**Four-way pallet shuttle for racking**

**Who needs it, and why**
- Warehouses with dense pallet racking want to reach any lane without a truck driving into the rack.
- We need a flat battery vehicle that runs on the rack's rails under stored pallets, along lanes and across aisles.
- Rack dealers install and service it. Their fitters must change wheels and battery on site with hand tools.
- Volume: 100 a year.

**Work**
- Payload 1,500 kg, on pallets 1,200 mm across the lane and 800 to 1,200 mm along it.
- Lifting stroke of at least 20 mm, within 2 s.
- Change direction, laden, within 3 s, even when stopped 8 mm off the crossing's centre.
- Laden speed 1.2 m/s in lanes and 1.0 m/s in aisles.
- Four hours' mixed work per charge, from 48 V, 30 A charging contacts under the shuttle.
- Orders come over the site's wireless network.

**The rack (fixed)**
- Lane rails: inner flanks 966 mm apart, tops 12 to 16 mm above the aisle rails.
- At a crossing the lane rails stop 480 mm from its centre and resume at 595 mm. The aisle rails run through these gaps, inner flanks 1,066 mm apart.
- No rail has a raised lip.
- Pallet ledges are 1,100 mm apart. The rack builder sets their height to suit the shuttle.
- No pallets are stored over aisles.

**Size and mass**
- At most 155 mm above the lane rail when passing under pallets.
- At most 1,350 mm long and 400 kg.

**Surroundings and safety**
- Dry indoor rack, 5 to 40 °C, fenced while running.
- Emergency stop at both ends, to ISO 13850.
- A raised pallet stays up when power is lost.
- With a flat battery, a fitter who reaches either end can set the pallet down and bring the shuttle out.
- Can be craned in and out by a four-leg sling.

**Design reasoning**

**1. Crossing a gap wider than a wheel**

I take 350 kg for the shuttle, an estimate. With the pallet that is 1,850 kg × 9.81 = 18.1 kN.

The gap in a lane rail is 595 − 480 = 115 mm. A single 105 mm wheel has a radius of 52.5 mm, less than half the gap, so it would drop onto the aisle rail. I therefore use lane wheels in pairs 125 mm apart, so one of each pair always stands on rail. Eight wheels carry 2.3 kN each in steady running. While one end stands on its inner wheels only, each takes about 18.1 × 315 / 567.5 / 2 = 5.0 kN.

**2. Moving four wheels, not eight**

Either wheel set could retract. Moving the lane set means moving eight axles and their drive. I fix those and put the four aisle wheels on two sliding carriers with a 40 mm stroke. At the nominal rail step, the tyres touch after 29.5 mm. The last 10.5 mm lifts the lane wheels clear.

**3. One motor to lift and to change**

Hydraulic cylinders would fit, but holding a pallet would then depend on valves and seals. Two camshafts do both jobs and rest on round dwells, where the load produces no torque. They have three rest positions: deck down on lane wheels, deck up on lane wheels, deck up on aisle wheels. The price is that the deck is always up in an aisle, which is free overhead.

- **Lift:** 25 mm over 95°, peak slope 23.7 mm/rad. 15.3 kN × 23.7 = 363 N·m before friction, and an estimated 410 to 435 with it.
- **Change:** 17.8 kN of weight, 1.7 of springs and an estimated 6.2 of friction make 25.7 kN. A plain harmonic flank would ask for about 635 N·m where the tyres can first touch. I make the cam fast in the air and 14.6 mm/rad over the last 13 mm: 25.7 × 14.6 = 375 N·m.
- **Available:** the 200:1 reducer is rated at 330 N·m. Through 13:19 chain sprockets that gives 480 N·m at the cams.

Each change cam overhangs its bearing. 6.4 kN × 57 mm = 365 N·m, which is 138 MPa in the 30 mm journal of 42CrMo4. The cams are case-hardened 16MnCr5. Keyless clamps under the cam sprockets let a fitter time the shafts to each other at any angle.

The deck falls by its own weight. Two springs raise each carrier: with 30 mm of compression left at the top, they give 2 × 5.9 N/mm × 30 = 350 N against about 230 N of carrier.

**4. A deck that clears the ledges both ways**

Two bars, 1,070 × 130 mm and 760 mm between centres, carry 7.4 kN each. Folded S355 beams 5 mm thick with welded ribs keep the deck shallow. Their stress is estimated at 178 MPa and has yet to be tested, and their welds' fatigue life worked out. Four 25 mm posts guide the deck in PTFE-lined bushes.

Lowered, the bars stand 137.5 mm above the lane rail; raised, 162.5 mm. I ask the rack builder for ledges at 150 mm, which leaves 12.5 mm each way.

**5. Wheels and bearings**

All twelve wheels use two sealed 6206 bearings, so a dealer stocks one size. Tyres are TPU on C45 hubs.

An aisle wheel carries 4.5 kN, so its tyre is 56 mm wide and reaches back over the housing. Its centre lies only 2 mm outboard of the outer bearing's, which takes 4.5 × 34 / 32 = 4.8 kN. With a bearing rating of 19.5 kN, that is about 4,600 h at full load and 240 rpm.

**6. One travel motor, two directions**

Only one wheel set carries at a time, so a second motor would sit idle. One 1.5 kW servo drives a two-output reducer, and the unloaded wheels simply spin.

- **Lane:** 10:1, then four chains at 13:15, to the four inner wheels. 3,000 rpm gives 260 rpm, or 1.43 m/s.
- **Aisle:** 12.5:1 gives 240 rpm, or 1.32 m/s. Two telescopic cardan shafts follow the carriers, tilting up to 8°.
- **Force:** at an assumed 2% rolling resistance, 0.36 kN. Accelerating at 0.5 m/s² adds 0.93 kN. The lane wheels' 52 N·m rated gives 0.99 kN, and their 155 N·m peak gives 2.95 kN. The aisle wheels give 1.07 and 3.2 kN.

**7. Finding the aisle rails**

With no lip on any rail, guides must run on the inner flanks. Polyurethane rollers at the corners guide in lanes, 2 mm clear each side.

A hardened cone hangs at each end of each carrier. Its tip is 8.5 mm smaller in radius than its land, which runs 2 mm off the flank, so it catches an error of 10.5 mm. The land is beside the rail after 22.5 mm of stroke, before the tyres touch. The travel brake is open meanwhile. From aisle to lane nothing centres the shuttle, and the rollers allow only 2 mm. The controller therefore creeps to the centre before it changes wheels, by a code reader that looks down through the floor at a code plate, which the dealer fixes at each crossing.

**8. Power, signals and a dead shuttle**

A 48 V, 60 Ah lithium-ion pack holds 2.9 kWh. No electrical part rides on the deck or carriers, so no cable flexes. Power and signal cables pass the bulkheads, end walls and side plates through grommets and tubes, and a welded angle roofs the lane shaft where cables cross it.

The dwells hold the load even with the motor brake open, so releasing a brake cannot lower a pallet. A socket at each end therefore takes an outside 48 V pack and a pendant, which jogs both drives. Each site gets both with its first shuttle.

**Making it, at 100 a year**

- **Frame:** laser-cut S355 plates, 5 to 12 mm thick, tabbed together and welded in a fixture. Side-plate bores follow welding, so distortion does not move the axles.
- **Skin:** laser-cut and folded sheet, powder coated. The end covers are vacuum-formed ABS, which suits the rounded corners and lets the antennas look out.
- **Shafts, hubs, housings, posts:** turned, with milled flats and key seats.
- **Cams:** flame cut, milled, broached and hardened.
- **Tyres:** moulded onto their hubs.
- **Bought:** motors, reducers, chains, sprockets, bearings, cam followers, cardan shafts, battery, drives, controls and sensors.

**Assembly**

1. Weld, bore and coat the frame.
2. Build the axle units on the bench.
3. Fit both gear motors, the lane shaft, lane axles and chains.
4. Lower the complete camshafts into their slots, tension the lift chains, time the shafts and clamp them.
5. Slide in the carriers with the cardan shafts, then fit posts and springs.
6. Fit lane wheels, controls, battery and cables.
7. Add skirts, bumpers and rim covers. Lower the deck, then fit belly plate and top covers.

**Service:** the centre cover exposes battery and isolator. A wheel comes off outward after its circlip and hub cover, using two M8 puller holes. A lift chain that is retensioned needs its camshafts timed again.

**Check against the brief**

- Payload 1,500 kg: drive torques suffice, as lifting takes an estimated 435 N·m at most, of 480 rated and 860 peak; frame, deck and tyres to be tested.
- Pallet sizes: all span both bars. Met for 800 mm pallets only if they are stored more than 135 mm apart, since the 1,070 mm bars reach that far past one and would lift its neighbour; 1,000 mm pallets need more than 35 mm. The controller leaves 20 mm more than this, plus its stopping error, as the pallet sensors look up 20 mm beyond the bars, and refuses to lift a pallet shorter than the bars where they find a neighbour; this costs storage places, which the buyer has yet to grant. A 1,200 mm pallet covers these sensors itself, so each order gives the pallet's length.
- Lift: met by calculation, a stroke of 25 mm in 95° / 61°/s = 1.6 s, or 1.9 s with the motor's ramps over 5° of dwell at each end; the pallet clears its ledges by 12.5 mm, less what deck, pallet and tyres give, which is to be worked out.
- Change: 135° / 61°/s = 2.2 s, with the same ramps 2.5 s. From lane to aisle that meets 3 s by calculation, with 0.5 s left for the brake; centring covers 10.5 mm, to be tested laden. From aisle to lane only 2 mm is allowed, so the controller first creeps to the centre by the code reader: 8 mm at 0.5 m/s² takes 2 × √(0.008 / 0.5) = 0.25 s. That makes 2.5 + 0.25 = 2.8 s in all and leaves 0.2 s for the brake and the reader, so 3 s isn't shown: their delays have to be added, and the lift reducer geared faster if they take longer; stopping within 2 mm is to be tested laden.
- Speed: 1.43 and 1.32 m/s by gearing; laden running to be tested.
- Four hours per charge: allows 720 W on average; to be tested.
- Charging and wireless: provided; to be tested on site.
- Rack fit: met on new tyres. 1,064 mm over the axle ends passes between the ledges; the guide rollers clear the aisle rails by 3.5 mm at the smallest rail step, less the tyres' squeeze, and their wear limit has to be set from that.
- Height 137.5 mm of 155 and length 1,220 mm of 1,350: met.
- Mass: 350 kg estimated; to be weighed.
- 5 to 40 °C: to be tested.
- Emergency stops: one at each end, two-channel; the yellow ground behind them isn't in the model yet; to be proved to ISO 13850.
- Pallet held without power: met at every rest position by the dwells; between them the motor brake has to hold 363 × 13 / 19 / 200 = 1.2 N·m, which its data sheet must confirm.
- Flat-battery recovery: provided from both ends; to be tested.
- Sling: met, four M12 eye positions to DIN 580. At up to 45° from the vertical an eye takes 240 kg, so even two take 480 kg, against 400 at most.
- Battery change: met with hex keys; under ten cover screws and two straps, the 17 kg pack has two handles. Wheel change: puller holes provided; pulling the tightest press fit, 0.064 mm, by hand is to be tested.
- Volume of 100: the processes need moulds for tyres and end covers, but no press tools; the hours for two shuttles a week are to be worked out.

**Trade-offs still open**

- A pallet that sags more than 12.5 mm may touch the lowered deck. Each loaded pallet must pass a sag gauge before it enters the rack; the gauge's limit has to allow for creep in storage, and weak pallets will be turned away. The buyer's answer to this is still out; a no means a longer lift stroke.
- The gap over the end covers closes from 28 to 3 mm and could trap a finger. The fence must keep people out, and for a fitter inside it a plugged-in pendant shuts out the network's orders and moves the deck only slowly and while its button is held; whether that leaves time to draw a finger out has to be tested, and if not, a flexible strip must close the gap.
- The steps in the frame's stringers at the end walls are its closest place in fatigue; inspect those welds in the first endurance run.
- The 40 mm lane tyres see their 5 kN peak at every crossing; the moulder must confirm their life under it.
- All eight lane wheels are rigid, and only four are driven, so uneven rails shift load and grip; how uneven they may be must be settled with the rack builder.

The controller's program, the pendant, the outside 48 V pack, the code plates and the sag gauge are no part of the model that follows; all five must do what I ask above before release.

design.py (build123d, millimetres) builds the pieces and their assembly, and ends with product, the parts list, where each made piece names the folder of its shop programs. Its other words: bodies: what moves as one, the first standing still; joins: how the copies of a body hold; joints: a tree, each at 0 in the pose drawn; loops: pins that close a linkage; couples: gears, screws, belts and cables; followers: pushed along until they touch; rolls: how it runs on the floor; springs: their two ends; cables: drawn only; order: each copy with the way it comes from, and how far; show: about six seconds of the product at work; along: threaded on before the wire is fixed; carries: the load of its use; yearly: how many are made in a year; spec: the ratings, loads, sizes and flows of such a product; drives: what moves each axis; tools: tool points with their payload; tolerances: datums, sizes and fits that matter, by piece. Part 1 of 5:

FILE: design.py
"""Four-way pallet shuttle for 1500 kg: x along the lane, y along the aisle, z up.
 All heights are measured from the aisle rail's top, where the tyres run;
the assembly has that level at z = TRACK_Z, as its guide cones reach down beside the rails to z = 0."""
import math

from build123d import *


# The rack's track: the lane rails lie 14 (12 to 16) above the aisle rails. Where they cross the aisle they stop at |x| = 480 and go on at 595,
# and the aisle rails run through these gaps with their inner flanks at 533. All guides run on a rail's inner flank, below its top

# ---- Body
LENGTH, WIDTH = 1200, 1024
RIM_TOP, RIM_FOOT, RIM_RADIUS = 154, 113, 16
RIM_INNER_X, RIM_INNER_Y = 518, 448
SIDE_COVER_Y, COVER_T = 511, 2
SIDE_COVER_SCREWS = (-378, 0, 378)
END_COVER_T, END_COVER_DRAFT = 3, 3
END_COVER_SCREWS = [(565, y) for y in (-400, 0, 400)]
SKIRT_Y, SKIRT_T, SKIRT_BEND = 509.5, 1.5, 1.5
SKIRT_KNEE, SKIRT_CREASE, CREASE_DEPTH = 95, 66, 9
CENTRE_SKIRT_FOOT, CORNER_SKIRT_FOOT, SKIRT_STAY_Z = 35, 32, 103
SKIRT_TAB_TOP, SKIRT_SCREW_Z, SKIRT_LIP = 129, 123, 12
CENTRE_SKIRT_SCREWS, CORNER_SKIRT_SCREWS = (-180, -110, 110, 180), (-55, 55)
ARCH_GAP, ARCH_TOP = 4, 133
LENS_LENGTH, LENS_HEIGHT, LENS_Z, END_LENS_NOSE = 296, 14, 126, 10
END_COVER_SLOT = (LENS_LENGTH + 2, LENS_HEIGHT + 1)
LENS_FLANGE, LENS_NOSE, LENS_STUDS, LAMP_GAP, STUD_LENGTH = (336, 20, 3), 4, (-160, 160), 4, 15
SCANNER_X, SCANNER_Z, SCANNER_WINDOW = -131, 61, (82, 38)
LASER_Z, LASER_WINDOW = 70, (38, 26)
BUMPER_X, BUMPER_T, BUMPER_BEND, BUMPER_FLANGE_X, BUMPER_FLANGE_Y = 591, 4, 9, 550, 430
BUMPER_SCREW_Z, BUFFER_Z, BUFFER_LENGTH, AXLE_NOTCH = (45, 95), 70, 15, 60
CORNER_UNIT_Y, CORNER_UNIT_Z, CORNER_WINDOW, CORNER_UNIT_SCREWS = 405, 82, (16, 24, 3), (-18, 18)
SLANT, SLANT_FOOT, SLANT_KNEE, SLANT_LEG, SLANT_EYE, SLANT_WIDTH, SLANT_SCREWS = 8, 36, 62, 52, 30, 52, [(x, 44) for x in (-15, 15)]
PANEL_Z, PANEL_WINDOW, PANEL_SIZE, PANEL_FLAT, PANEL_SLOPE, BUTTON_RECESS = 76, (220, 68), (280, 76), 210, 30, 8
PANEL_UNITS = {"Stop button": -60, "Reset button": 0, "Key switch": 40, "Service socket": 80}
PANEL_SCREWS = [(x, z) for x in (-132, 132) for z in (-25, 25)]
BUTTON_HOLE = 22.3  # IEC 60947-5-1 panel hole
EDGE_BREAK = 0.3  # of cut edges that a hand meets
EYE_HOLE, EYE_PLUG = 33, (31, 12)  # round a lifting eye's collar; the plug's head and thread length

# ---- Welded frame
FRAME_FOOT, FRAME_TOP, PLATE, THIN_PLATE, BELLY_T = 30, 146, 10, 8, 2
SIDE_IN, END_IN, BULKHEAD_IN, STRINGER_IN = 463, 452, 194, 237
SIDE_OUT, END_OUT, BULKHEAD_OUT, STRINGER_OUT = SIDE_IN + PLATE, END_IN + PLATE, BULKHEAD_IN + THIN_PLATE, STRINGER_IN + THIN_PLATE
TAB_Z, TAB_HEIGHT, TAB_PLAY = 70, 20, 0.2
TONGUE_Z, TONGUE_R = {-1: (55, 86), 1: (55, 93)}, {-1: (32, 32), 1: (20, 14)}  # left and right: the waist, and the arcs under and over it
REDUCER_FLOOR_Y, CONTROL_FLOOR_Y, CONTROL_FLOOR_T = (216, 318), (-305, -15), 5
SPINE_X, SPINE_BRACE_Y, CHAIN_RELIEF_X = (-114, -75), (85, 175), -142
CORNER_BLOCK_X, CORNER_BLOCK, LANE_GUIDE_SHIFT = 565, 30, 5
STRINGER_STEP = (432, 100)
BELLY_TOP, BELLY_END, BELLY_PAD, BELLY_SIDE_SCREWS, BELLY_CROSS_SCREWS = 26, 450, 16, (-442, -150, 150, 442), (-70, 70)
CARDAN_SLOT_WIDTH, CARDAN_SLOT_Z, CARDAN_SILL, CARDAN_HOLE, CARDAN_HOLE_Z = 47, (29, 116), 21, 54, 91
SHAFT_GUARD, SHAFT_GUARD_X, SHELF, SHELF_TOP, SHELF_NOTCH = (30, 50, 5), 57, (44, 40, 4), 100, (28, 8)
BRIDGE_Y, BRIDGE_LENGTH, BRIDGE_SCREWS = 376.5, 120, (-50, 50)

# ---- Wheels and axle units
WHEEL_D, WHEEL_WIDTH, RIM_D, DISH_D, DISH_DEPTH = 105, 40, 92, 84, 6
HUB_COVER_D = 80
PAIR_X, PAIR_PITCH, LANE_Z, LANE_FACE = 315, 125, 77, 530
INNER_WHEEL_X, OUTER_WHEEL_X = PAIR_X - PAIR_PITCH / 2, PAIR_X + PAIR_PITCH / 2
AISLE_Y, AISLE_Z, AISLE_FACE, AISLE_WHEEL_WIDTH, AISLE_WHEEL_GAP = 275, WHEEL_D / 2, 586, 56, 2  # four of these carry what eight lane wheels do
SEAT_D, CIRCLIP_D, CIRCLIP_GROOVE_D, CIRCLIP_T = 40, 52, 37.5, 1.75
SEAT_PRESS, SEAT_LAND, PULLER_HOLES = 0.06, 39.9, [(0, y) for y in (-30, 30)]
JOURNAL_PRESS, JOURNAL_FIT, SEAT_FIT = 0.01, (0.002, 0.017), (0.048, 0.064)  # ISO 286 limits: 30 from k5 to m5, and 40 t6
HUB_COVER_PLAY = 0.4  # room under the circlip for the coats of hub and cover
BEARING_BORE, BEARING_D, BEARING_WIDTH, BEARING_SEAT = 30, 62, 16, 61.99  # 6206 in a K7 seat
WHEEL_SET_IN, COLLAR_D, COLLAR_T, AXLE_END = 28, 46, 3, 30  # along the axle from the outer bearing's face
HUB_WEB = WHEEL_SET_IN - DISH_DEPTH
AISLE_BEARING_X = AISLE_FACE - HUB_WEB
HOUSING_D, HOUSING_LENGTH, HOUSING_LIP, FLANGE_SEAT, FLANGE_T = 72, 48, 2, 29, 8
FLANGE_SQUARE, FLANGE_D, FLANGE_PCD, SPIGOT_PLAY = 80, 108, 90, 0.05
AISLE_FLANGE, AISLE_FLANGE_SCREWS = (73, 96), [(x, y) for x in (-22, 22) for y in (-39, 39)]  # narrow, to clear the change cam
BORE_CLIP_GROOVE, BORE_CLIP_T = 65, 2  # DIN 472
LOCKNUT_T, STUB_D, STUB_START, STUB_LENGTH, AXLE_PITCH = 7, 25, 55.5, 27.5, 1.5  # KM6 on M30 x 1.5
GUIDE_ROLLER_D, GUIDE_ROLLER_WIDTH = 56, 12
WHEEL_KEY, STUB_KEY, LANE_KEY, REDUCER_KEY = (12, 8, 18), (8, 7, 22), (6, 6, 28), (6, 6, 50)  # DIN 6885
LIFT_CAM_KEY, CHANGE_CAM_KEY = (8, 7, 20), (8, 7, 28)  # DIN 6885
KEYWAY = {6: (3.5, 2.8), 8: (4, 3.3), 10: (5, 3.3), 12: (5, 3.3)}  # DIN 6885 depths in shaft and hub

# ---- Deck
PAYLOAD, LIFT_STROKE, DECK_TOP = 1500, 25, 182
BAR_LENGTH, BAR_WIDTH, BAR_Y, TREAD_T = 1070, 130, 380, 5
BAR_IN, BAR_OUT = BAR_Y - BAR_WIDTH / 2, BAR_Y + BAR_WIDTH / 2
CHEQUER, CHEQUER_PITCH, CHEQUER_DEPTH = (26, 5), 40, 0.8
BEAM_LENGTH, BEAM_T, BEAM_DEPTH = 990, 5, 40
BEAM_IN, BEAM_BEND, BEAM_NOTCH = 283, 8, (40, 10, 50)  # the notch's flat, depth and radius
LONG_RIB, SHORT_RIB = (-104, 440), (-440, -190)  # the lift chains pass between them
OUTER_RIB, OUTER_RIB_DEPTH = (-280, 150), 33
RIB_END, LONG_RIB_END, OUTER_RIB_END = (15, 20), (5, 350), (5, 70)  # a rib's nose, and the length of the slope behind it
RAIL_X, RAIL_DEPTH, APRON_DEPTH = (445, 515), 28, 21
SEAM_X, SEAM_GAP = 489, 1
CENTRE_COVER_SCREWS = [(s * 473, y) for s in (-1, 1) for y in (-295, 0, 295)] + [(x, y) for x in (-315, 315) for y in (-295, 295)]
EDGE_COVER_SCREWS = [(504, y) for y in (-295, 0, 295)]
TREAD_SCREWS = [(x, y) for x in (-480, -160, 0, 160, 480) for y in (-40, 40)]
SADDLE, SADDLE_Y = (48, 70, 35), 394
SADDLE_SCREWS = [(x, y) for x in (-17, 17) for y in (-27, 27)]
POST_D, POST_PLAY, DECK_POST_Y, DECK_POST_LENGTH, POST_SOCKET = 25, 0.04, 412, 100, 23
BUSH_D, BUSH_LENGTH, BLOCK_BAR, GUIDE_BLOCK_Z, GUIDE_SCREW_PITCH, SHIM_T = 28, 50, (70, 45), 66, 26, 1

# ---- Camshafts
CAMSHAFT_Y, CAMSHAFT_Z, CAMSHAFT_END, CAMSHAFT_D, SLIP = 372, 92, 506, 35, 0.02  # bright bar h9 with g6 journals
LIFT_CAM_BASE, CHANGE_CAM_BASE, LIFT_CAM_WIDTH, CHANGE_CAM_WIDTH, CAM_BORE, CHANGE_STROKE, CAM_TRAVEL = 20, 19, 22, 32, 30.03, 40, 250
LIFT_TIMING, CHANGE_TIMING = (5, 100, 255, 350), (110, 245, 258, 350)  # cam angles: rise from, to; fall from, to
CHANGE_SPEEDS = [(0, 0), (30, 2), (45, 2), (75, 1), (120, 1), (135, 0)]  # degrees into the rise, and the carrier's relative speed
KEY_LAG, LIFT_CAM_X, CLAMP_GAP = 30, 341.5, 0.5  # each shaft ends so far inside its change cams
CHANGE_CAM_X = CAMSHAFT_END + CLAMP_GAP - CHANGE_CAM_WIDTH
CAM_SEAT, CAM_POCKET, CAM_BEARING_GAP = 62.02, 17, 0.5  # the outer rings slide in H7 seats, and stand clear of the welded walls
FOLLOWER_D, FOLLOWER_WIDTH, FOLLOWER_STUD_D, FOLLOWER_STUD, FOLLOWER_SHANK = 32, 14, 12, 25, 12  # KRV32: a plain shank, then M12 x 1.5
FOLLOWER_PITCH = {FOLLOWER_STUD_D: 1.5}
FOLLOWER_WASHER_T, FOLLOWER_HEAD, FOLLOWER_SEAT = 2.5, 1.2, 11  # the shank lies in a seat reamed so deep
CAM_BLOCK, CAM_BLOCK_T, CAM_BLOCK_PITCH, CAM_BLOCK_CORNER, SHAFT_HOLE, SHAFT_SLOT, DOWEL = 74, 20, 56, 6, 44, 38, (10, 28)
DOWEL_SLOT, DOWEL_LINE = (11, 10.03), 45  # a cam block's upper dowel stands in a slot that points at the lower one
HORN_TOP, LEG_SLOT_FOOT = 134, 112

# ---- Carriers
CARRIER_T, CARRIER_FOOT, CARRIER_TOP, CARRIER_SHOULDER, CARRIER_WAIST, CARRIER_TOE, CARRIER_END = 20, 2, 96, 102, 58, 33, 420
CARRIER_OUT = AISLE_FACE - AISLE_WHEEL_WIDTH - AISLE_WHEEL_GAP
CARRIER_IN = CARRIER_OUT - CARRIER_T
CARRIER_POST_X, CARRIER_POST_Y, POST_PILOT = CARRIER_IN - BLOCK_BAR[1] / 2, 190, 20
LUG_T, LUG_REACH, LUG_WIDTH, UPPER_LUG_Z, SLIDE_BLOCK_Z = 12, 44, 46, 134, 43
LUG_FILLET = 5  # the leg of the lugs' welds
SLIDE_SCREWS = [(y, z) for y in (-22, 22) for z in (11, 39)]
SPRING_Y, SPRING_D, SPRING_WIRE, SPRING_COILS, SPRING_FREE, SEAT_HEIGHT = 130, 42, 4, 8, 124, 10
SEAT_SHANK, SHANK_PRESS, DRAW_ROD, LUG_SCREWS = 16, 0.04, 8, (-13, 13)
SPRING_FOOT, SPRING_HEAD = FRAME_FOOT + LUG_T, CARRIER_TOP
AISLE_GUIDE_Y, AISLE_FLANGE_SEAT = 400, AISLE_BEARING_X - CARRIER_IN
CONE_D, CONE_TIP, CONE_LAND, CONE_LENGTH, SPINDLE_D, SPINDLE_LENGTH, SPINDLE_ROOT, SPINDLE_FLOAT = 26, 9, 7.5, 12, 10, 38, 0.8, 0.2
NEEDLE_CUP, THRUST_WASHER, E_CLIP = (14, 14), (12, 20, 1.5), (8, 16, 1)  # HK1014 and DIN 6799
TRACK_Z = THRUST_WASHER[2] + CONE_LAND + CONE_LENGTH - CARRIER_FOOT  # so far the guide cones hang below the tyres
GUARD_WIDTH, GUARD_GAP, GUARD_NOTCH, GUARD_SCREWS = 60, 2, 48, (-12, 12)
FOLLOWER_Z = CAMSHAFT_Z - CHANGE_CAM_BASE - CHANGE_STROKE - FOLLOWER_D / 2

# ---- Drives
# LANE_SHAFT_X, LIFT_Y and CAMSHAFT_Y give each chain an even number of links, with slack for its tensioner
LANE_SHAFT_X, LANE_SHAFT_Z, LANE_SHAFT_D, LANE_SHAFT_END = 76, 63, 20, 496
FLANGE_UNIT_SCREWS, FLANGE_UNIT_T, INSERT_Z, INSERT_SET_SCREW = 71, 8, (2, 23), 19.5  # KFL004
TRAVEL_BOX, TRAVEL_MOTOR_X, TRAVEL_FEET = ((-85, 115), (215, 312)), -15, [(x, y) for x in (-95, 125) for y in (228, 302)]
TRAVEL_MOTOR, LIFT_MOTOR = (110, 215, 95, 130, 8, 12), (80, 195, 70, 90, 6, 10)  # square, length, pilot, bolt circle, screw, flange
MOTOR_SHAFT_D, MOTOR_SHAFT_LENGTH, LANE_RATIO, AISLE_RATIO, LIFT_RATIO = 19, 40, 10, 12.5, 200
LIFT_Y, LIFT_BOX, LIFT_LENGTH, LIFT_PILOT, LIFT_PCD, LIFT_SHAFT_D = 150.5, 110, 230, 80, 100, 32
LIFT_MOTOR_X = -BULKHEAD_OUT - LIFT_LENGTH + LIFT_BOX / 2
CARDAN_IN, YOKE_REACH, YOKE_HUB = 175, 51.5, 29
CARDAN_OUT = AISLE_BEARING_X - STUB_START - YOKE_REACH
# ISO 606 chains: pitch, roller, width over the pins, plate height, width over the teeth, rows
CHAIN_08B, CHAIN_10B = (12.7, 8.5, 17, 11.8, 7.2, 1), (15.875, 10.16, 36, 14.7, 25.5, 2)
LANE_TEETH, LIFT_TEETH, IDLER_TEETH = (13, 15), (13, 19), 11
WHEEL_SPROCKET_LENGTH, CAM_SPROCKET_LENGTH, LOCKING_D = 28, 32, 47
SPROCKET_OUT = LANE_FACE - WHEEL_SET_IN - STUB_START
SPROCKET_IN = SPROCKET_OUT - WHEEL_SPROCKET_LENGTH
LANE_PLANE = {-1: SPROCKET_OUT - CHAIN_08B[4] / 2, 1: SPROCKET_IN + CHAIN_08B[4] / 2}  # |y| of the left and the right chain
LIFT_PLANE = {-1: -130, 1: -168}  # x of the near and the far chain
TENSIONER_D, TENSIONER_AXLE, TENSIONER_PLAY, TENSIONER_SLOT, TENSIONER_LENGTH = 30, 16, 0.2, 10, {"Short": 50, "Long": 80}
# Each tensioner as set on a new chain, and the heights that its slot allows; the lift chains' lie on their slack runs
LANE_IDLER, LANE_IDLER_RANGE = {-1: (15, 98.5), 1: (135, 84)}, {-1: (77, 100), 1: (82, 102)}  # each takes up 1.5% of its chain
LIFT_TENSIONER, LIFT_TENSIONER_RANGE = {-1: (84, 133), 1: (219, 70)}, {-1: (113, 133), 1: (58, 74)}
TENSIONER_FLOAT = 0.5  # end play at each washer
IDLER_BORE, IDLER_WIDTH, IDLER_RING, IDLER_FOOT, IDLER_COLLAR = 12, 8, 17, 24, (8.4, 16, 7)  # 6001
IDLER_SLIDE, IDLER_BOLTS, IDLER_BOLT_Z = (92, 60, 8), (-34, 34), 110
T_NUT = (9.7, 15, 6)  # DIN 508, M8 for a slot of 10: neck, square, height of each

# ---- Battery, controls and sensors
BATTERY_X, BATTERY_Y, BATTERY_FOOT, BATTERY_TOP, TRAY_T, TRAY_TOP = (206, 436), (-229, 171), 34, 140, 3, 75
BATTERY_PEG, BATTERY_PEGS = (20, 5), [(x, y) for x in (236, 406) for y in (-195, 137)]
PLUG_X, PLUG_Y, PLUG_D, PLUG_NOSE, PLUG_TAIL, SOCKET_BOSS = (300, 345, 390), 195, 24, (14, 16), 36, 8
BATTERY_SCREW_X, TRAY_SCREW_Z, STRAP_WIDTH, STRINGER_TOP, PAD_T, PAD_Y = (280, 400), 62, 30, 143, 4, 110
CONTROL_X, CONTROL_Y, CONTROL_TRAY, MOUNT_HEIGHT = -26, -175, (148, 250, 1.5), 10
CONTROL_MOUNTS, RAIL_SCREWS = [(x, y) for x in (-58, 58) for y in (-110, 110)], (-110, 110)
MODULE_WIDTH, MODULE_HEIGHT = 90, 76
MODULES = {"Controller": (-290, 110), "Safety relay": (-178, 23), "Wireless client": (-153, 30), "Converter": (-121, 40), "Rescue module": (-79, 22)}  # y, width
DRIVE, TRAVEL_DRIVE_Y, LIFT_DRIVE_Y, DRIVE_Z = (150, 100, 50), -185, -157, 95
DRIVE_SCREWS = [(x, y) for x in (-60, 60) for y in (-44, 44)]
SWITCHGEAR_Z, SWITCHGEAR_SCREWS, CONTROL_FUSE = 116, (-23, 23), (25, 59)
SWITCHGEAR_Y = {"Fuse": [135], "Isolator": [70], "Contactor": [5, -55]}
PRECHARGE, PRECHARGE_AT, RESISTOR, RESISTOR_AT, UNIT_EAR = (56, 36, 36), (-55, 58), (110, 40, 15), (92, -140), 12
READER, READER_AT, READER_SCREWS, READER_EYE = (56, 30, 28), (-35, -33), (-22, 22), 16
COLLECTOR_AT, COLLECTOR_SCREWS = (116, -255), (-35, 35)
ANTENNA_AT, ANTENNA, ANTENNA_STUD = (580, 492), (16, 28), 10  # and in the opposite corner
UP_SENSOR_X, UP_SENSOR_Z, UP_SENSOR_SCREWS = (-555, 160, 555), 140, (-11, 11)
SCANNER_SCREWS, LASER_SCREWS = (-32, 32), (-12, 12)
CARRIER_SWITCHES, DECK_SWITCH, SWITCH_LENGTH = {"down": (-AISLE_Y, 92), "up": (-AISLE_Y, 56)}, (265, 124), 84
ENCODER_SCREW = (-CAMSHAFT_Y + 48, 60)
BOARD_T, LIGHT_BOARD, SENSOR_BOARD, BOARD_STANDOFF = 1.6, (334, 20), (68, 64), 18
SENSOR_BOARD_X, SENSOR_BOARD_Z, TRUNK_Z, TRUNK_GROMMET_Z, LEAD_PITCH = -54, 72, 64, 98, 11
SENSOR_BOARD_SCREWS = [(x, y) for x in (-20, 20) for y in (-27, 2)]
GROMMET, SMALL_GROMMET, CORNER_GROMMET = 22, 12, (522, 138)
RIGHT_GROMMETS = [(PLUG_Y, SWITCHGEAR_Z), (PLUG_Y, 84), (PLUG_Y, 52), (-280, 100)]
LEFT_GROMMETS, CABLE_TUBE = [(-35, 79), (-280, CAMSHAFT_Z)], (28, 32, 86)
END_GROMMET, END_CLIP_Y, FEED_CLIP, SHELF_CLIP_Y = (-2, 113), (-200, -120), (66, -32), 431
CLIP_HEIGHT, CLIP_REACH, CLIP_T, SIDE_CLIP_X, SIDE_CLIP_Z, TRUNK_X, TRUNK_CLIP_Y = 7.5, 11.5, 1.5, (-410, -230, 230, 410), 135.5, -95, (20, 125)

# ---- Standard screws; these, the studs and the shaft nuts go in with medium threadlocker
PITCH = {3: 0.5, 4: 0.7, 5: 0.8, 6: 1, 8: 1.25, 10: 1.5, 12: 1.75}
CORE = {3: 2.5, 4: 3.3, 5: 4.2, 6: 5, 8: 6.8, 10: 8.5, 12: 10.2}
CLEAR = {3: 3.4, 4: 4.5, 5: 5.5, 6: 6.6, 8: 9, 10: 11, 12: 13.5}
CAP_HEAD = {3: 5.5, 4: 7, 5: 8.5, 6: 10, 8: 13, 10: 16, 12: 18}
BUTTON_HEAD = {3: 5.7, 4: 7.6, 5: 9.5, 6: 10.5, 8: 14, 10: 17.5}
HEX_KEY = {3: 2.5, 4: 3, 5: 4, 6: 5, 8: 6, 10: 8, 12: 10}
HEX_HEAD = {8: (13, 5.3)}
SUNK_HEAD = 2.24  # ISO 10642, times the thread

X, Y, Z = Vector(1, 0, 0), Vector(0, 1, 0), Vector(0, 0, 1)
SIDES = (-1, 1)
UP, DOWN = (Align.CENTER, Align.CENTER, Align.MIN), (Align.CENTER, Align.CENTER, Align.MAX)
CUT = Mode.SUBTRACT


# ======== Features that many pieces share

def at(point, z=Z, x=None):
    """A place: its origin, and where its z and x axes point."""
    return Location(Plane(origin=point, z_dir=z, x_dir=x or (Y if abs(Vector(z).X) > 0.9 else X)))


def polar(radius, angle):
    return radius * math.cos(math.radians(angle)), radius * math.sin(math.radians(angle))


def square_pattern(circle):
    return [polar(circle / 2, 45 + 90 * k) for k in range(4)]


def shifted(points, x, y):
    return [(x + a, y + b) for a, b in points]


def mirrored(half):
    """A whole outline from its right half."""
    return half + [(-x, y) for x, y in reversed(half)]


def block(xs, ys, zs, mode=Mode.ADD):
    with Locations((sum(xs) / 2, sum(ys) / 2, sum(zs) / 2)):
        Box(*(abs(b - a) for a, b in (xs, ys, zs)), mode=mode)


def rod(start, way, d, length, mode=Mode.ADD):
    with Locations(at(start, way)):
        Cylinder(d / 2, length, align=UP, mode=mode)


def holes(points, d):
    """Through holes in a sketch."""
    with Locations(*points):
        Circle(d / 2, mode=CUT)


def window(x0, x1, y0, y1, radius=0):
    """A cut-out in a sketch."""
    with Locations(((x0 + x1) / 2, (y0 + y1) / 2)):
        size = abs(x1 - x0), abs(y1 - y0)
        RectangleRounded(*size, radius, mode=CUT) if radius else Rectangle(*size, mode=CUT)


def tapped(points, out, m, depth):
    """Blind tapped holes, drilled three pitches deeper, in a face that looks along out."""
    with Locations(*[at(p, out) for p in points]):
        Cylinder(m / 2, depth, align=DOWN, mode=CUT)
        Cylinder(CORE[m] / 2, depth + 3 * PITCH[m], align=DOWN, mode=CUT)


def chamfered(points, out, d, mouth):
    """The 90 degree mouths of holes: countersinks and lead-ins."""
    with Locations(*[at(p, out) for p in points]):
        Cone(d / 2, mouth / 2, (mouth - d) / 2, align=DOWN, mode=CUT)


def countersunk(points, out, m):
    chamfered(points, out, CLEAR[m], SUNK_HEAD * m)


def keyed_bore(d, key_width):
    """A bore with its keyway toward +x, in a sketch."""
    Circle(d / 2, mode=CUT)
    window(0, d / 2 + KEYWAY[key_width][1], -key_width / 2, key_width / 2)


def key_seat(d, key, z):
    """A pocket for a round-ended key, on the +x side of a shaft along z."""
    with BuildSketch(Plane(origin=(d / 2 - KEYWAY[key[0]][0], 0, z), z_dir=X, x_dir=Z)) as pocket:
        SlotOverall(key[2], key[0])
    extrude(pocket.sketch, amount=key[1], mode=CUT)


def turned(outline):
    """Revolves an outline of (radius, z) about z."""
    with BuildSketch(Plane.XZ) as half:
        with BuildLine():
            Polyline(*outline, close=True)
        make_face()
    revolve(half.sketch, Axis.Z)


def outline_face(points):
    """A straight-sided outline in a sketch."""
    with BuildLine() as line:
        Polyline(*points, close=True)
    make_face(line.edges())


def folded(line, t, bend, length, mode=Mode.ADD):
    """Sheet along a centre line of (y, z), with inside radius bend, centred on x = 0."""
    with BuildSketch(Plane.YZ) as section:
        with BuildLine():
            FilletPolyline(*line, radius=bend + t / 2)
        trace(line_width=t)
    extrude(section.sketch, amount=length / 2, both=True, mode=mode)


def pitch_radius(chain, teeth):
    return chain[0] / 2 / math.sin(math.pi / teeth)


def ear_screws(size):
    """Of a unit with an ear at each end."""
    return [(s * (size[0] + UNIT_EAR) / 2, 0) for s in SIDES]


LANE_WHEEL_X = [s * x for s in SIDES for x in (INNER_WHEEL_X, OUTER_WHEEL_X)]
GUIDE_SCREW_Z = [GUIDE_BLOCK_Z + (BUSH_LENGTH + s * GUIDE_SCREW_PITCH) / 2 for s in SIDES]
CAM_BLOCK_DOWELS, CAM_BLOCK_SCREWS = ([(s * CAM_BLOCK_PITCH / 2, s * t * CAM_BLOCK_PITCH / 2) for s in SIDES] for t in (1, -1))
TRUNK_CLIP_SCREWS = [(TRUNK_X + CLIP_REACH, y) for y in TRUNK_CLIP_Y]
END_CLIP_SCREWS = [(y, END_GROMMET[1] - CLIP_REACH) for y in END_CLIP_Y]
ARCH_X = (INNER_WHEEL_X - WHEEL_D / 2 - ARCH_GAP, OUTER_WHEEL_X + WHEEL_D / 2 + ARCH_GAP)
CORNER_SKIRT_X = (ARCH_X[1] + BUMPER_X) / 2
SKIRT_SCREW_X = [*CENTRE_SKIRT_SCREWS, *(s * CORNER_SKIRT_X + x for s in SIDES for x in CORNER_SKIRT_SCREWS)]
FLANGE_UNIT_HOLES = [(LANE_SHAFT_X + s * FLANGE_UNIT_SCREWS / 2, LANE_SHAFT_Z) for s in SIDES]
IDLER_BOLT_HOLES = [(LANE_IDLER[-1][0] + x, IDLER_BOLT_Z) for x in IDLER_BOLTS]
END_COVER_UNDER, LAMP_DEPTH, SKIRT_STAY = RIM_TOP - END_COVER_T, LENS_FLANGE[2] + LAMP_GAP + BOARD_T, SKIRT_Y - SKIRT_T - SIDE_OUT


# ======== Welded frame; upright plates lie flat here, with their height along y

def tab_slots(centres, t):
    for u in centres:
        window(u - t / 2 - TAB_PLAY / 2, u + t / 2 + TAB_PLAY / 2, TAB_Z - (TAB_HEIGHT + TAB_PLAY) / 2, TAB_Z + (TAB_HEIGHT + TAB_PLAY) / 2)


def tab(start, end):
    return [(start, TAB_Z - TAB_HEIGHT / 2), (end, TAB_Z - TAB_HEIGHT / 2), (end, TAB_Z + TAB_HEIGHT / 2), (start, TAB_Z + TAB_HEIGHT / 2)]


def belly_pads(centres):
    """They hang the belly plate clear of the chains."""
    with Locations(*[(u, BELLY_TOP) for u in centres]):
        Rectangle(BELLY_PAD, FRAME_FOOT - BELLY_TOP, align=(Align.CENTER, Align.MIN))


def tensioner_slot(centre, heights):
    window(centre[0] - TENSIONER_SLOT / 2, centre[0] + TENSIONER_SLOT / 2, heights[0] - T_NUT[1] / 2 - 0.5, heights[1] + T_NUT[1] / 2 + 0.5)


def make_side_plate():
    top = RIM_TOP - COVER_T
    with BuildPart() as plate:
        with BuildSketch():
            outline_face(mirrored([(BUMPER_X, FRAME_FOOT), (BUMPER_X, top - 20), (BUMPER_X - 16, END_COVER_UNDER),
                                   (RIM_INNER_X - 2, END_COVER_UNDER), (RIM_INNER_X - 3, top)]))
            belly_pads(BELLY_SIDE_SCREWS)
            tab_slots([s * (END_IN + PLATE / 2) for s in SIDES], PLATE)
            tab_slots([s * (BULKHEAD_IN + THIN_PLATE / 2) for s in SIDES], THIN_PLATE)
            holes([(x, LANE_Z) for x in LANE_WHEEL_X], HOUSING_D)
            holes([p for x in LANE_WHEEL_X for p in shifted(square_pattern(FLANGE_PCD), x, LANE_Z)], 8)
            holes([(s * PAIR_X, z) for s in SIDES for z in GUIDE_SCREW_Z], CLEAR[10])
            holes([(LANE_SHAFT_X, LANE_SHAFT_Z)], LANE_SHAFT_D + 9)
            holes(FLANGE_UNIT_HOLES, 8)
            tensioner_slot(LANE_IDLER[1], LANE_IDLER_RANGE[1])
            holes(IDLER_BOLT_HOLES, 8)
            holes([(x, SKIRT_SCREW_Z) for x in SKIRT_SCREW_X] + [(s * CORNER_SKIRT_X, SKIRT_STAY_Z) for s in SIDES], 5)
            holes([(SCANNER_X + x, SCANNER_Z) for x in SCANNER_SCREWS] + [(x, LASER_Z) for x in LASER_SCREWS], 4)
            holes([(x, SIDE_CLIP_Z + CLIP_REACH) for x in SIDE_CLIP_X], 4)
            holes([(x + u, UP_SENSOR_Z) for x in UP_SENSOR_X for u in UP_SENSOR_SCREWS], 3)
            holes(shifted(SENSOR_BOARD_SCREWS, SENSOR_BOARD_X, SENSOR_BOARD_Z), 3)
            holes([(SENSOR_BOARD_X, TRUNK_GROMMET_Z)], GROMMET)
            holes([(s * CORNER_GROMMET[0], CORNER_GROMMET[1]) for s in SIDES], SMALL_GROMMET + 0.2)
        extrude(amount=PLATE)
        tapped([(x, top, PLATE / 2) for x in SIDE_COVER_SCREWS], Y, 5, 12)
        tapped([(x, BELLY_TOP, PLATE / 2) for x in BELLY_SIDE_SCREWS], -Y, 4, 8)
        for s in SIDES:
            tapped([(s * BUMPER_X, z, PLATE / 2) for z in (*BUMPER_SCREW_Z, BUFFER_Z)], s * X, 6, 14)
    return plate.part


def camshaft_slots():
    """The camshafts drop into these from above, and their bearing blocks are dowelled and screwed on beside them."""
    for s in SIDES:
        window(s * (BAR_IN - 3), s * (BAR_OUT + 2), HORN_TOP, FRAME_TOP)
        window(s * (BAR_OUT - BEAM_T - 2), s * (BAR_OUT + 2), LEG_SLOT_FOOT, FRAME_TOP)  # too narrow for a finger
        with Locations((s * CAMSHAFT_Y, CAMSHAFT_Z)):
            Circle(SHAFT_HOLE / 2, mode=CUT)
        window(s * CAMSHAFT_Y - SHAFT_SLOT / 2, s * CAMSHAFT_Y + SHAFT_SLOT / 2, CAMSHAFT_Z, FRAME_TOP)
        holes(shifted(CAM_BLOCK_DOWELS, s * CAMSHAFT_Y, CAMSHAFT_Z), DOWEL[0])
        holes(shifted(CAM_BLOCK_SCREWS, s * CAMSHAFT_Y, CAMSHAFT_Z), 6)
    tab_slots([s * (STRINGER_IN + THIN_PLATE / 2) for s in SIDES], THIN_PLATE)


def make_end_wall():
    with BuildPart() as wall:
        with BuildSketch():
            outline_face(mirrored([(SIDE_IN, FRAME_FOOT), *tab(SIDE_IN, SIDE_OUT), (SIDE_IN, FRAME_TOP)]))
            outline_face(shifted(mirrored([(30, CARDAN_SILL), (45, FRAME_FOOT)]), AISLE_Y, 0))
            camshaft_slots()
            with Locations((AISLE_Y, sum(CARDAN_SLOT_Z) / 2)):  # the cardan joint rises and falls here
                SlotOverall(CARDAN_SLOT_Z[1] - CARDAN_SLOT_Z[0], CARDAN_SLOT_WIDTH, rotation=90, mode=CUT)
            holes(CARRIER_SWITCHES.values(), 12.5)
            holes([END_GROMMET], GROMMET)
            holes(END_CLIP_SCREWS, 4)
        extrude(amount=PLATE)
        tapped([(s * BRIDGE_Y + u, HORN_TOP, PLATE / 2) for s in SIDES for u in BRIDGE_SCREWS], Y, 5, 10)
    return wall.part


def make_slot_bridge():
    """Ties an end wall together over a camshaft's slot, and shuts the slot against fingers."""
    height = FRAME_TOP - HORN_TOP
    with BuildPart() as bridge:
        Box(PLATE, BRIDGE_LENGTH, height, align=UP)
        for y in BRIDGE_SCREWS:
            rod((0, y, 0), Z, CLEAR[5], height, CUT)
    return bridge.part


def bulkhead_outline(end):
    """A tongue at each side passes between the runs of a lane chain. It carries the side plate, so it widens in arcs to its root and to its weld."""
    neck, (low, high), (under, over) = CAMSHAFT_Y + CAM_BLOCK / 2 + 2, TONGUE_Z[end], TONGUE_R[end]
    outline_face(mirrored([(SIDE_IN, FRAME_FOOT), *tab(SIDE_IN, SIDE_OUT), (SIDE_IN, high + over), (neck, high + over), (neck, FRAME_TOP)]))
    holes([(s * LANE_PLANE[end], low - under) for s in SIDES], 2 * under)
    holes([(s * LANE_PLANE[end], high + over) for s in SIDES], 2 * over)
    belly_pads(BELLY_CROSS_SCREWS)
    camshaft_slots()
    for s in SIDES:
        window(s * (BAR_IN - 3), s * (BAR_IN + BEAM_T + 3), LEG_SLOT_FOOT, FRAME_TOP)
    holes([(AISLE_Y, CARDAN_HOLE_Z)], CARDAN_HOLE)


def make_left_bulkhead():
    with BuildPart() as bulkhead:
        with BuildSketch():
            bulkhead_outline(-1)
            holes([(LIFT_Y, CAMSHAFT_Z)], LIFT_PILOT)
            window(LIFT_Y - 21, LIFT_Y + 21, CAMSHAFT_Z, FRAME_TOP)  # the reducer's shaft is lowered through here
            holes(shifted(square_pattern(LIFT_PCD), LIFT_Y, CAMSHAFT_Z), CLEAR[10])
            for t in SIDES:
                tensioner_slot(LIFT_TENSIONER[t], LIFT_TENSIONER_RANGE[t])
            holes(shifted(DRIVE_SCREWS, LIFT_DRIVE_Y, DRIVE_Z), 4)
            holes(LEFT_GROMMETS, GROMMET)
        extrude(amount=THIN_PLATE)
        tapped([(y, BELLY_TOP, THIN_PLATE / 2) for y in BELLY_CROSS_SCREWS], -Y, 4, 8)
    return bulkhead.part


def make_right_bulkhead():
    with BuildPart() as bulkhead:
        with BuildSketch():
            bulkhead_outline(1)
            holes(shifted(DRIVE_SCREWS, TRAVEL_DRIVE_Y, DRIVE_Z) + [ENCODER_SCREW], 4)
            holes([(y, SWITCHGEAR_Z + z) for ys in SWITCHGEAR_Y.values() for y in ys for z in SWITCHGEAR_SCREWS], 4)
            holes(shifted([(0, z) for z in SWITCHGEAR_SCREWS], *CONTROL_FUSE) + shifted(ear_screws(PRECHARGE), *PRECHARGE_AT), 4)
            holes(RIGHT_GROMMETS, GROMMET)
        extrude(amount=THIN_PLATE)
        tapped([(y, BELLY_TOP, THIN_PLATE / 2) for y in BELLY_CROSS_SCREWS], -Y, 4, 8)
    return bulkhead.part


def make_stringer():
    step_x, step_z = STRINGER_STEP  # room for the deck rail, and for the leads along the end wall
    with BuildPart() as stringer:
        with BuildSketch():
            outline_face([(END_IN, FRAME_FOOT), *tab(END_IN, END_OUT), (END_IN, step_z), (step_x, step_z), (step_x, STRINGER_TOP),
                          (BULKHEAD_OUT, STRINGER_TOP), *reversed(tab(BULKHEAD_OUT, BULKHEAD_IN)), (BULKHEAD_OUT, FRAME_FOOT)])
            window(BATTERY_SCREW_X[0] + 20, BATTERY_SCREW_X[1] - 20, 66, 112, 15)
            holes([(x, TRAY_SCREW_Z) for x in BATTERY_SCREW_X], 6)
            holes([DECK_SWITCH], 12.5)
        extrude(amount=THIN_PLATE)
        tapped([(x, STRINGER_TOP, THIN_PLATE / 2) for x in BATTERY_SCREW_X], Y, 4, 11)
    return stringer.part


def make_reducer_floor():
    """It keeps out from under the far lift chain and the travel motor; a spine ties it to the control floor."""
    (near, far), (left, right), brace = REDUCER_FLOOR_Y, SPINE_X, SPINE_BRACE_Y
    with BuildPart() as floor:
        with BuildSketch():
            outline_face([(BULKHEAD_IN, near), (BULKHEAD_IN, far), (CHAIN_RELIEF_X, far), (CHAIN_RELIEF_X, brace[1]), (-BULKHEAD_IN, brace[1]),
                          (-BULKHEAD_IN, brace[0]), (left, brace[0]), (left, CONTROL_FLOOR_Y[1]), (right, CONTROL_FLOOR_Y[1]), (right, near)])
            holes(TRAVEL_FEET, 8)
            holes(TRUNK_CLIP_SCREWS, 4)
        extrude(amount=THIN_PLATE)
    return floor.part


def make_control_floor():
    with BuildPart() as floor:
        with BuildSketch():
            with Locations((0, sum(CONTROL_FLOOR_Y) / 2)):
                Rectangle(2 * BULKHEAD_IN, CONTROL_FLOOR_Y[1] - CONTROL_FLOOR_Y[0])
            window(CONTROL_X - 40, CONTROL_X + 40, CONTROL_Y - 90, CONTROL_Y + 90, 15)
            window(COLLECTOR_AT[0] - 20, COLLECTOR_AT[0] + 20, COLLECTOR_AT[1] - 26, COLLECTOR_AT[1] + 26, 3)
            holes(shifted(CONTROL_MOUNTS, CONTROL_X, CONTROL_Y), 4)
            holes([(COLLECTOR_AT[0], COLLECTOR_AT[1] + y) for y in COLLECTOR_SCREWS], 4)
            holes([READER_AT], READER_EYE + 2)
            holes(shifted([(x, 0) for x in READER_SCREWS], *READER_AT) + shifted([(0, y) for y, _ in ear_screws(RESISTOR)], *RESISTOR_AT), 4)
        extrude(amount=CONTROL_FLOOR_T)
    return floor.part


def make_cable_tube():
    """Takes cables between the two runs of the long lift chain."""
    return sleeve(*CABLE_TUBE)


FLOOR_TOP = FRAME_FOOT + CONTROL_FLOOR_T
SHAFT_GUARD_TOP, SHAFT_GUARD_LENGTH = FLOOR_TOP + SHAFT_GUARD[1], CONTROL_FLOOR_Y[1] - CONTROL_FLOOR_Y[0]
FEED_CLIP_SCREW = (FEED_CLIP[0], FEED_CLIP[1] - CLIP_REACH)


def make_shaft_guard():
    """An angle that roofs the lane shaft wherever cables cross it. Its z runs along the shaft and its y down."""
    width, height, wall = SHAFT_GUARD
    with BuildPart() as guard:
        with BuildSketch():
            outline_face([(0, 0), (width, 0), (width, wall), (wall, wall), (wall, height), (0, height)])
        extrude(amount=SHAFT_GUARD_LENGTH)
        rod((FEED_CLIP_SCREW[0] - SHAFT_GUARD_X, 0, FEED_CLIP_SCREW[1] - CONTROL_FLOOR_Y[0]), Y, 4, wall, CUT)
    return guard.part


SHELF_SCREW = (CLIP_REACH, SHELF_CLIP_Y - SIDE_IN)


def make_trunk_shelf():
    """Carries a sensor trunk and an antenna's lead over the long lane chain. y = 0 is the side plate, and the notch clears the grommet."""
    with BuildPart() as shelf:
        with BuildSketch() as outline:
            Rectangle(*SHELF[:2], align=(Align.CENTER, Align.MAX))
            fillet(outline.vertices().group_by(Axis.Y)[0], 4)
            window(-SHELF_NOTCH[0] / 2, SHELF_NOTCH[0] / 2, -SHELF_NOTCH[1], SHELF_NOTCH[1], 3)
            holes([SHELF_SCREW], 4)
        extrude(amount=SHELF[2])
    return shelf.part


POST_REACH = CARRIER_POST_X - END_OUT


def make_lower_lug():
    """Carries the feet of both posts and both springs of a carrier."""
    with BuildPart() as lug:
        with BuildSketch():
            Rectangle(LUG_REACH, 2 * CARRIER_POST_Y + LUG_WIDTH, align=(Align.MIN, Align.CENTER))
            window(20, 2 * LUG_REACH, LUG_WIDTH / 2 + 4 - SPRING_Y, SPRING_Y - LUG_WIDTH / 2 - 4, 12)
            holes([(POST_REACH, s * CARRIER_POST_Y) for s in SIDES], POST_PILOT)
            holes([(POST_REACH, s * SPRING_Y) for s in SIDES], SEAT_SHANK)
        extrude(amount=LUG_T)
    return lug.part


def lug_outline(reach, width):
    Rectangle(reach, width, align=(Align.MIN, Align.CENTER))
    fillet(vertices().group_by(Axis.X)[-1], 8)


def make_upper_lug():
    with BuildPart() as lug:
        with BuildSketch():
            lug_outline(LUG_REACH, LUG_WIDTH)
            holes([(POST_REACH, 0)], POST_D)
        extrude(amount=LUG_T)
        chamfered([(POST_REACH, 0, LUG_T)], Z, POST_D, POST_D + 1)
    return lug.part


CORNER_BLOCK_Y, CORNER_BLOCK_HEIGHT = SIDE_IN - CORNER_BLOCK / 2, END_COVER_UNDER - FRAME_FOOT


def make_corner_block():
    """Flush with the side plate, it seats the whole collar of a DIN 580 M12 eye for lifting or towing, whose ring turns clear of the tread plate.
    A lane guide roller hangs below, on the diagonal, so that one piece serves all four corners."""
    with BuildPart() as corner:
        Box(CORNER_BLOCK, CORNER_BLOCK, CORNER_BLOCK_HEIGHT, align=UP)
        tapped([(0, 0, CORNER_BLOCK_HEIGHT)], Z, 12, 24)
        tapped([(-LANE_GUIDE_SHIFT, LANE_GUIDE_SHIFT, 0)], -Z, 8, 16)
    return corner.part


# ======== Skin

def skirt_line(foot):
    face, wall, top = SKIRT_Y - SKIRT_T / 2, SIDE_OUT + SKIRT_T / 2, RIM_FOOT - SKIRT_T / 2
    return [(wall, SKIRT_TAB_TOP), (wall, top), (face, top), (face, SKIRT_KNEE), (face - CREASE_DEPTH, SKIRT_CREASE),
            (face, foot + SKIRT_T / 2), (face - SKIRT_LIP, foot + SKIRT_T / 2)]


def skirt_window(x, z, size):
    """A window across the crease, its edges square to the sheet."""
    knee, crease, foot = (Vector(0, *p) for p in skirt_line(CENTRE_SKIRT_FOOT)[3:6])
    ends = [crease + (p - crease) * ((h - crease.Z) / (p.Z - crease.Z)) for p, h in ((knee, z + size[1] / 2), (foot, z - size[1] / 2))]
    with BuildPart(mode=Mode.PRIVATE) as cutter:
        folded([(p.Y, p.Z) for p in (ends[0], crease, ends[1])], 2 * SKIRT_T, SKIRT_BEND, size[0])
    add(Pos(x, 0, 0) * cutter.part, mode=CUT)


def skirt(foot, length, screws):
    folded(skirt_line(foot), SKIRT_T, SKIRT_BEND, length)
    for x in screws:
        rod((x, SIDE_OUT, SKIRT_SCREW_Z), Y, CLEAR[5], SKIRT_T, CUT)


def lead_slot(x):
    block((x - 3 * LEAD_PITCH, x + 3 * LEAD_PITCH), (SIDE_OUT + 10, SIDE_OUT + 20), (RIM_FOOT - SKIRT_T, RIM_FOOT), CUT)

def make_far_skirt():
    with BuildPart() as panel:
        skirt(CENTRE_SKIRT_FOOT, 2 * ARCH_X[0], CENTRE_SKIRT_SCREWS)
        skirt_window(0, LASER_Z, LASER_WINDOW)
        lead_slot(SENSOR_BOARD_X)
    return panel.part


def make_near_skirt():
    """Fitted half a turn round, so its x is the shuttle's -x."""
    with BuildPart() as panel:
        skirt(CENTRE_SKIRT_FOOT, 2 * ARCH_X[0], CENTRE_SKIRT_SCREWS)
        skirt_window(0, LASER_Z, LASER_WINDOW)
        skirt_window(-SCANNER_X, SCANNER_Z, SCANNER_WINDOW)
        lead_slot(-SENSOR_BOARD_X)
    return panel.part


def make_corner_skirt():
    with BuildPart() as panel:
        skirt(CORNER_SKIRT_FOOT, BUMPER_X - ARCH_X[1], CORNER_SKIRT_SCREWS)
        rod((0, SKIRT_Y, SKIRT_STAY_Z), -Y, CLEAR[5], SKIRT_T, CUT)
        rod((ANTENNA_AT[0] - CORNER_SKIRT_X, ANTENNA_AT[1], RIM_FOOT), -Z, 12.5, SKIRT_T, CUT)  # for an antenna
    return panel.part


SIDE_COVER_LINE = [(RIM_INNER_Y, RIM_TOP - COVER_T / 2), (SIDE_COVER_Y - COVER_T / 2, RIM_TOP - COVER_T / 2), (SIDE_COVER_Y - COVER_T / 2, RIM_FOOT)]
UP_SENSOR_Y = SIDE_OUT + 7


def lens_slot():
    """For a lens and its two studs, in a sketch that is cut away."""
    with Locations((0, LENS_Z)):
        SlotOverall(LENS_LENGTH + 0.6, LENS_HEIGHT + 0.6)
    with Locations(*[(x, LENS_Z) for x in LENS_STUDS]):
        Circle(1.5)


def make_side_cover():
    with BuildPart() as cover:
        folded(SIDE_COVER_LINE, COVER_T, RIM_RADIUS - COVER_T, 2 * RIM_INNER_X - SEAM_GAP)
        with BuildSketch(Plane.XZ.offset(-SIDE_COVER_Y)):
            lens_slot()
            with Locations(*[(s * PAIR_X, LANE_Z) for s in SIDES]):
                SlotCenterToCenter(PAIR_PITCH, 2 * (ARCH_TOP - LANE_Z))
        extrude(amount=COVER_T, mode=CUT)
        for x in SIDE_COVER_SCREWS:
            rod((x, SIDE_IN + PLATE / 2, RIM_TOP), -Z, CLEAR[5], COVER_T, CUT)
        for s in SIDES:
            rod((s * UP_SENSOR_X[1], UP_SENSOR_Y, RIM_TOP), -Z, 7, COVER_T, CUT)  # pallet sensor's eye
    return cover.part


def end_cover_form(inset, foot):
    """The drafted, rounded shape of the end cover, inset from its outside; it runs on past the trimmed edges."""
    lean = math.tan(math.radians(END_COVER_DRAFT))
    spread = (RIM_FOOT - foot) * lean - inset
    with BuildPart(mode=Mode.PRIVATE) as form:
        with BuildSketch(Plane.XY.offset(foot)):
            with Locations((LENGTH / 2 - 70, 0)):
                RectangleRounded(140 + 2 * spread, WIDTH + 2 * spread, RIM_RADIUS + 4 + spread)
        extrude(amount=RIM_TOP - inset - foot, taper=END_COVER_DRAFT)
        fillet(form.edges().group_by(Axis.Z)[-1], RIM_RADIUS - inset)
    return form.part


def make_end_cover():
    with BuildPart() as cover:
        add(end_cover_form(0, RIM_FOOT + SEAM_GAP / 2))
        add(end_cover_form(END_COVER_T, RIM_FOOT - 5), mode=CUT)
        split(bisect_by=Plane.YZ.offset(RIM_INNER_X), keep=Keep.TOP)
        with BuildSketch(Plane.YZ.offset(BUMPER_X)):
            with Locations((0, LENS_Z)):
                SlotOverall(*END_COVER_SLOT)
        extrude(amount=END_LENS_NOSE, mode=CUT)
        for x, y in END_COVER_SCREWS:
            rod((x, y, RIM_TOP), -Z, CLEAR[5], END_COVER_T, CUT)  # wide, as the plastic grows more than the steel
        for s in SIDES:
            rod((UP_SENSOR_X[2], s * UP_SENSOR_Y, RIM_TOP), -Z, 7, END_COVER_T, CUT)  # corner sensor's eye
            rod((CORNER_BLOCK_X, s * CORNER_BLOCK_Y, RIM_TOP), -Z, EYE_HOLE, END_COVER_T, CUT)  # for a lifting eye
    return cover.part


BUMPER_LINE = [(BUMPER_X + BUMPER_T / 2, CORNER_SKIRT_FOOT), (BUMPER_X + BUMPER_T / 2, END_COVER_UNDER - BUMPER_T / 2), (BUMPER_FLANGE_X, END_COVER_UNDER - BUMPER_T / 2)]
# The pallet laser's seat, on the back of its bracket's leaning leg
SLANT_WAY, SLANT_BACK = Vector(0, *polar(1, 90 + SLANT)), Vector(0, *polar(1, 180 + SLANT))
SLANT_CORNER = Vector(0, BUMPER_X - BUMPER_T / 2, SLANT_KNEE)
SLANT_SEAT = at(SLANT_CORNER + SLANT_WAY * SLANT_EYE + SLANT_BACK * BUMPER_T / 2, SLANT_BACK)
SLANT_LINE = [(p.Y, p.Z) for p in (SLANT_CORNER + Z * (SLANT_FOOT - SLANT_KNEE), SLANT_CORNER, SLANT_CORNER + SLANT_WAY * SLANT_LEG)]


def make_bumper():
    """The end face. Its x runs across the shuttle and its y outward."""
    with BuildPart() as bumper:
        folded(BUMPER_LINE, BUMPER_T, BUMPER_BEND, 2 * SKIRT_Y)
        for s in SIDES:
            block((s * BUMPER_FLANGE_Y, s * SKIRT_Y), (BUMPER_FLANGE_X, LENGTH / 2), (RIM_FOOT - 1, RIM_TOP), CUT)
        with BuildSketch(Plane.XZ.offset(-BUMPER_X - BUMPER_T)):
            with Locations(*[(s * AISLE_Y, AISLE_Z) for s in SIDES]):
                Circle(WHEEL_D / 2 + ARCH_GAP)
                Rectangle(WHEEL_D + 2 * ARCH_GAP, AISLE_Z, align=(Align.CENTER, Align.MAX))
                with Locations((0, CHANGE_STROKE / 2)):  # the axle's end rises into this
                    SlotCenterToCenter(CHANGE_STROKE, AXLE_NOTCH, rotation=90)
            with Locations(*[(s * (SIDE_IN + PLATE / 2), z) for s in SIDES for z in (*BUMPER_SCREW_Z, BUFFER_Z)]):
                Circle(CLEAR[6] / 2)
            with Locations((0, PANEL_Z)):
                RectangleRounded(*PANEL_WINDOW, 10)
            with Locations(*shifted(PANEL_SCREWS, 0, PANEL_Z), *shifted(SLANT_SCREWS, CORNER_UNIT_Y, 0)):
                Circle(2)
            with Locations((CORNER_UNIT_Y, SLANT_SEAT.position.Z + 1)):
                RectangleRounded(*CORNER_WINDOW)
            with Locations((-CORNER_UNIT_Y, CORNER_UNIT_Z)):
                RectangleRounded(*CORNER_WINDOW)
            with Locations(*[(x - CORNER_UNIT_Y, CORNER_UNIT_Z) for x in CORNER_UNIT_SCREWS]):
                Circle(2)
            lens_slot()
        extrude(amount=BUMPER_T, mode=CUT)
        for y, x in END_COVER_SCREWS:
            rod((x, y, END_COVER_UNDER), -Z, 4, BUMPER_T, CUT)
    return bumper.part


def make_laser_bracket():
    """Tilts a laser up at the pallet ahead."""
    with BuildPart() as bracket:
        folded(SLANT_LINE, BUMPER_T, BUMPER_BEND, SLANT_WIDTH)
        with BuildSketch(Plane(SLANT_SEAT)):
            RectangleRounded(*CORNER_WINDOW)
            with Locations(*[(x, 0) for x in CORNER_UNIT_SCREWS]):
                Circle(2)
        extrude(amount=-BUMPER_T, mode=CUT)
        for x, z in SLANT_SCREWS:
            rod((x, BUMPER_X, z), -Y, CLEAR[4], BUMPER_T, CUT)
    return bracket.part


PANEL_RIM = PANEL_FLAT / 2 + BUTTON_RECESS / math.tan(math.radians(PANEL_SLOPE))
BRACKET_LINE = [(-depth - COVER_T / 2, u) for u, depth in mirrored([(PANEL_SIZE[0] / 2, 0), (PANEL_RIM, 0), (PANEL_FLAT / 2, BUTTON_RECESS)])]


def make_button_bracket():
    """A shallow tray behind the bumper's window: the stop button stands 11 proud of the bumper, and 4 behind the buffers."""
    with BuildPart() as bracket:
        folded(BRACKET_LINE, COVER_T, COVER_T, PANEL_SIZE[1])
        for u in PANEL_UNITS.values():
            rod((0, -BUTTON_RECESS, u), -Y, BUTTON_HOLE, COVER_T, CUT)
        for u, z in PANEL_SCREWS:
            rod((z, 0, u), -Y, CLEAR[4], COVER_T, CUT)
    return bracket.part


def make_arch_liner():
    with BuildPart() as liner:
        with BuildSketch():
            with Locations((0, FRAME_FOOT)):
                Rectangle(ARCH_X[1] - ARCH_X[0] - 2, ARCH_TOP - FRAME_FOOT - 2, align=(Align.CENTER, Align.MIN))
            with Locations(*[(s * PAIR_PITCH / 2, LANE_Z) for s in SIDES]):
                RectangleRounded(FLANGE_SQUARE + 1, FLANGE_SQUARE + 1, 2, mode=CUT)
            holes([(0, z) for z in GUIDE_SCREW_Z], CLEAR[10])
        extrude(amount=SKIRT_T)
    return liner.part


BELLY_SCREWS = [(x, s * (SIDE_IN + PLATE / 2)) for s in SIDES for x in BELLY_SIDE_SCREWS] + [(s * (BULKHEAD_IN + THIN_PLATE / 2), y) for s in SIDES for y in BELLY_CROSS_SCREWS]


def make_belly_plate():
    with BuildPart() as belly:
        with BuildSketch():
            RectangleRounded(2 * BELLY_END, 2 * SIDE_OUT + 6, 5)
            holes(BELLY_SCREWS, CLEAR[4])
            holes([READER_AT], 2 * READER_EYE)
            window(COLLECTOR_AT[0] - 22, COLLECTOR_AT[0] + 22, COLLECTOR_AT[1] - 28, COLLECTOR_AT[1] + 28, 4)
            with Locations((TRAVEL_MOTOR_X, 100), (LIFT_MOTOR_X, 0), (CONTROL_X, CONTROL_Y)):
                with GridLocations(0, 18, 1, 8):
                    SlotOverall(70, 7, mode=CUT)
        extrude(amount=BELLY_T)
    return belly.part


def lens(nose):
    with BuildPart() as strip:
        with BuildSketch():
            RectangleRounded(*LENS_FLANGE[:2], 3)
            holes([(x, 0) for x in LENS_STUDS], CLEAR[3])
        extrude(amount=-LENS_FLANGE[2])
        with BuildSketch():
            SlotOverall(LENS_LENGTH, LENS_HEIGHT)
        extrude(amount=nose)
    return strip.part


def make_lens():
    return lens(LENS_NOSE)


def make_end_lens():
    """Reaches out through the bumper and the end cover."""
    return lens(END_LENS_NOSE)


def make_light_board():
    with BuildPart() as board:
        with BuildSketch():
            Rectangle(*LIGHT_BOARD)
            holes([(x, 0) for x in LENS_STUDS], 3.2)
        extrude(amount=BOARD_T)
    return board.part


def make_sensor_board():
    with BuildPart() as board:
        with BuildSketch():
            Rectangle(*SENSOR_BOARD)
            holes(SENSOR_BOARD_SCREWS, 3.2)
        extrude(amount=BOARD_T)
    return board.part


# ======== Deck; z = 0 is the top of its beams

BEAM_LINE = [(BEAM_IN, -BEAM_T / 2), (BAR_OUT - BEAM_T / 2, -BEAM_T / 2), (BAR_OUT - BEAM_T / 2, -BEAM_DEPTH)]
RAIL_LINE = [(RAIL_X[1], -BEAM_T / 2), (RAIL_X[0] + BEAM_T / 2, -BEAM_T / 2), (RAIL_X[0] + BEAM_T / 2, -RAIL_DEPTH)]
SADDLE_HOLES = [p for s in SIDES for p in shifted(SADDLE_SCREWS, s * PAIR_X, SADDLE_Y)]
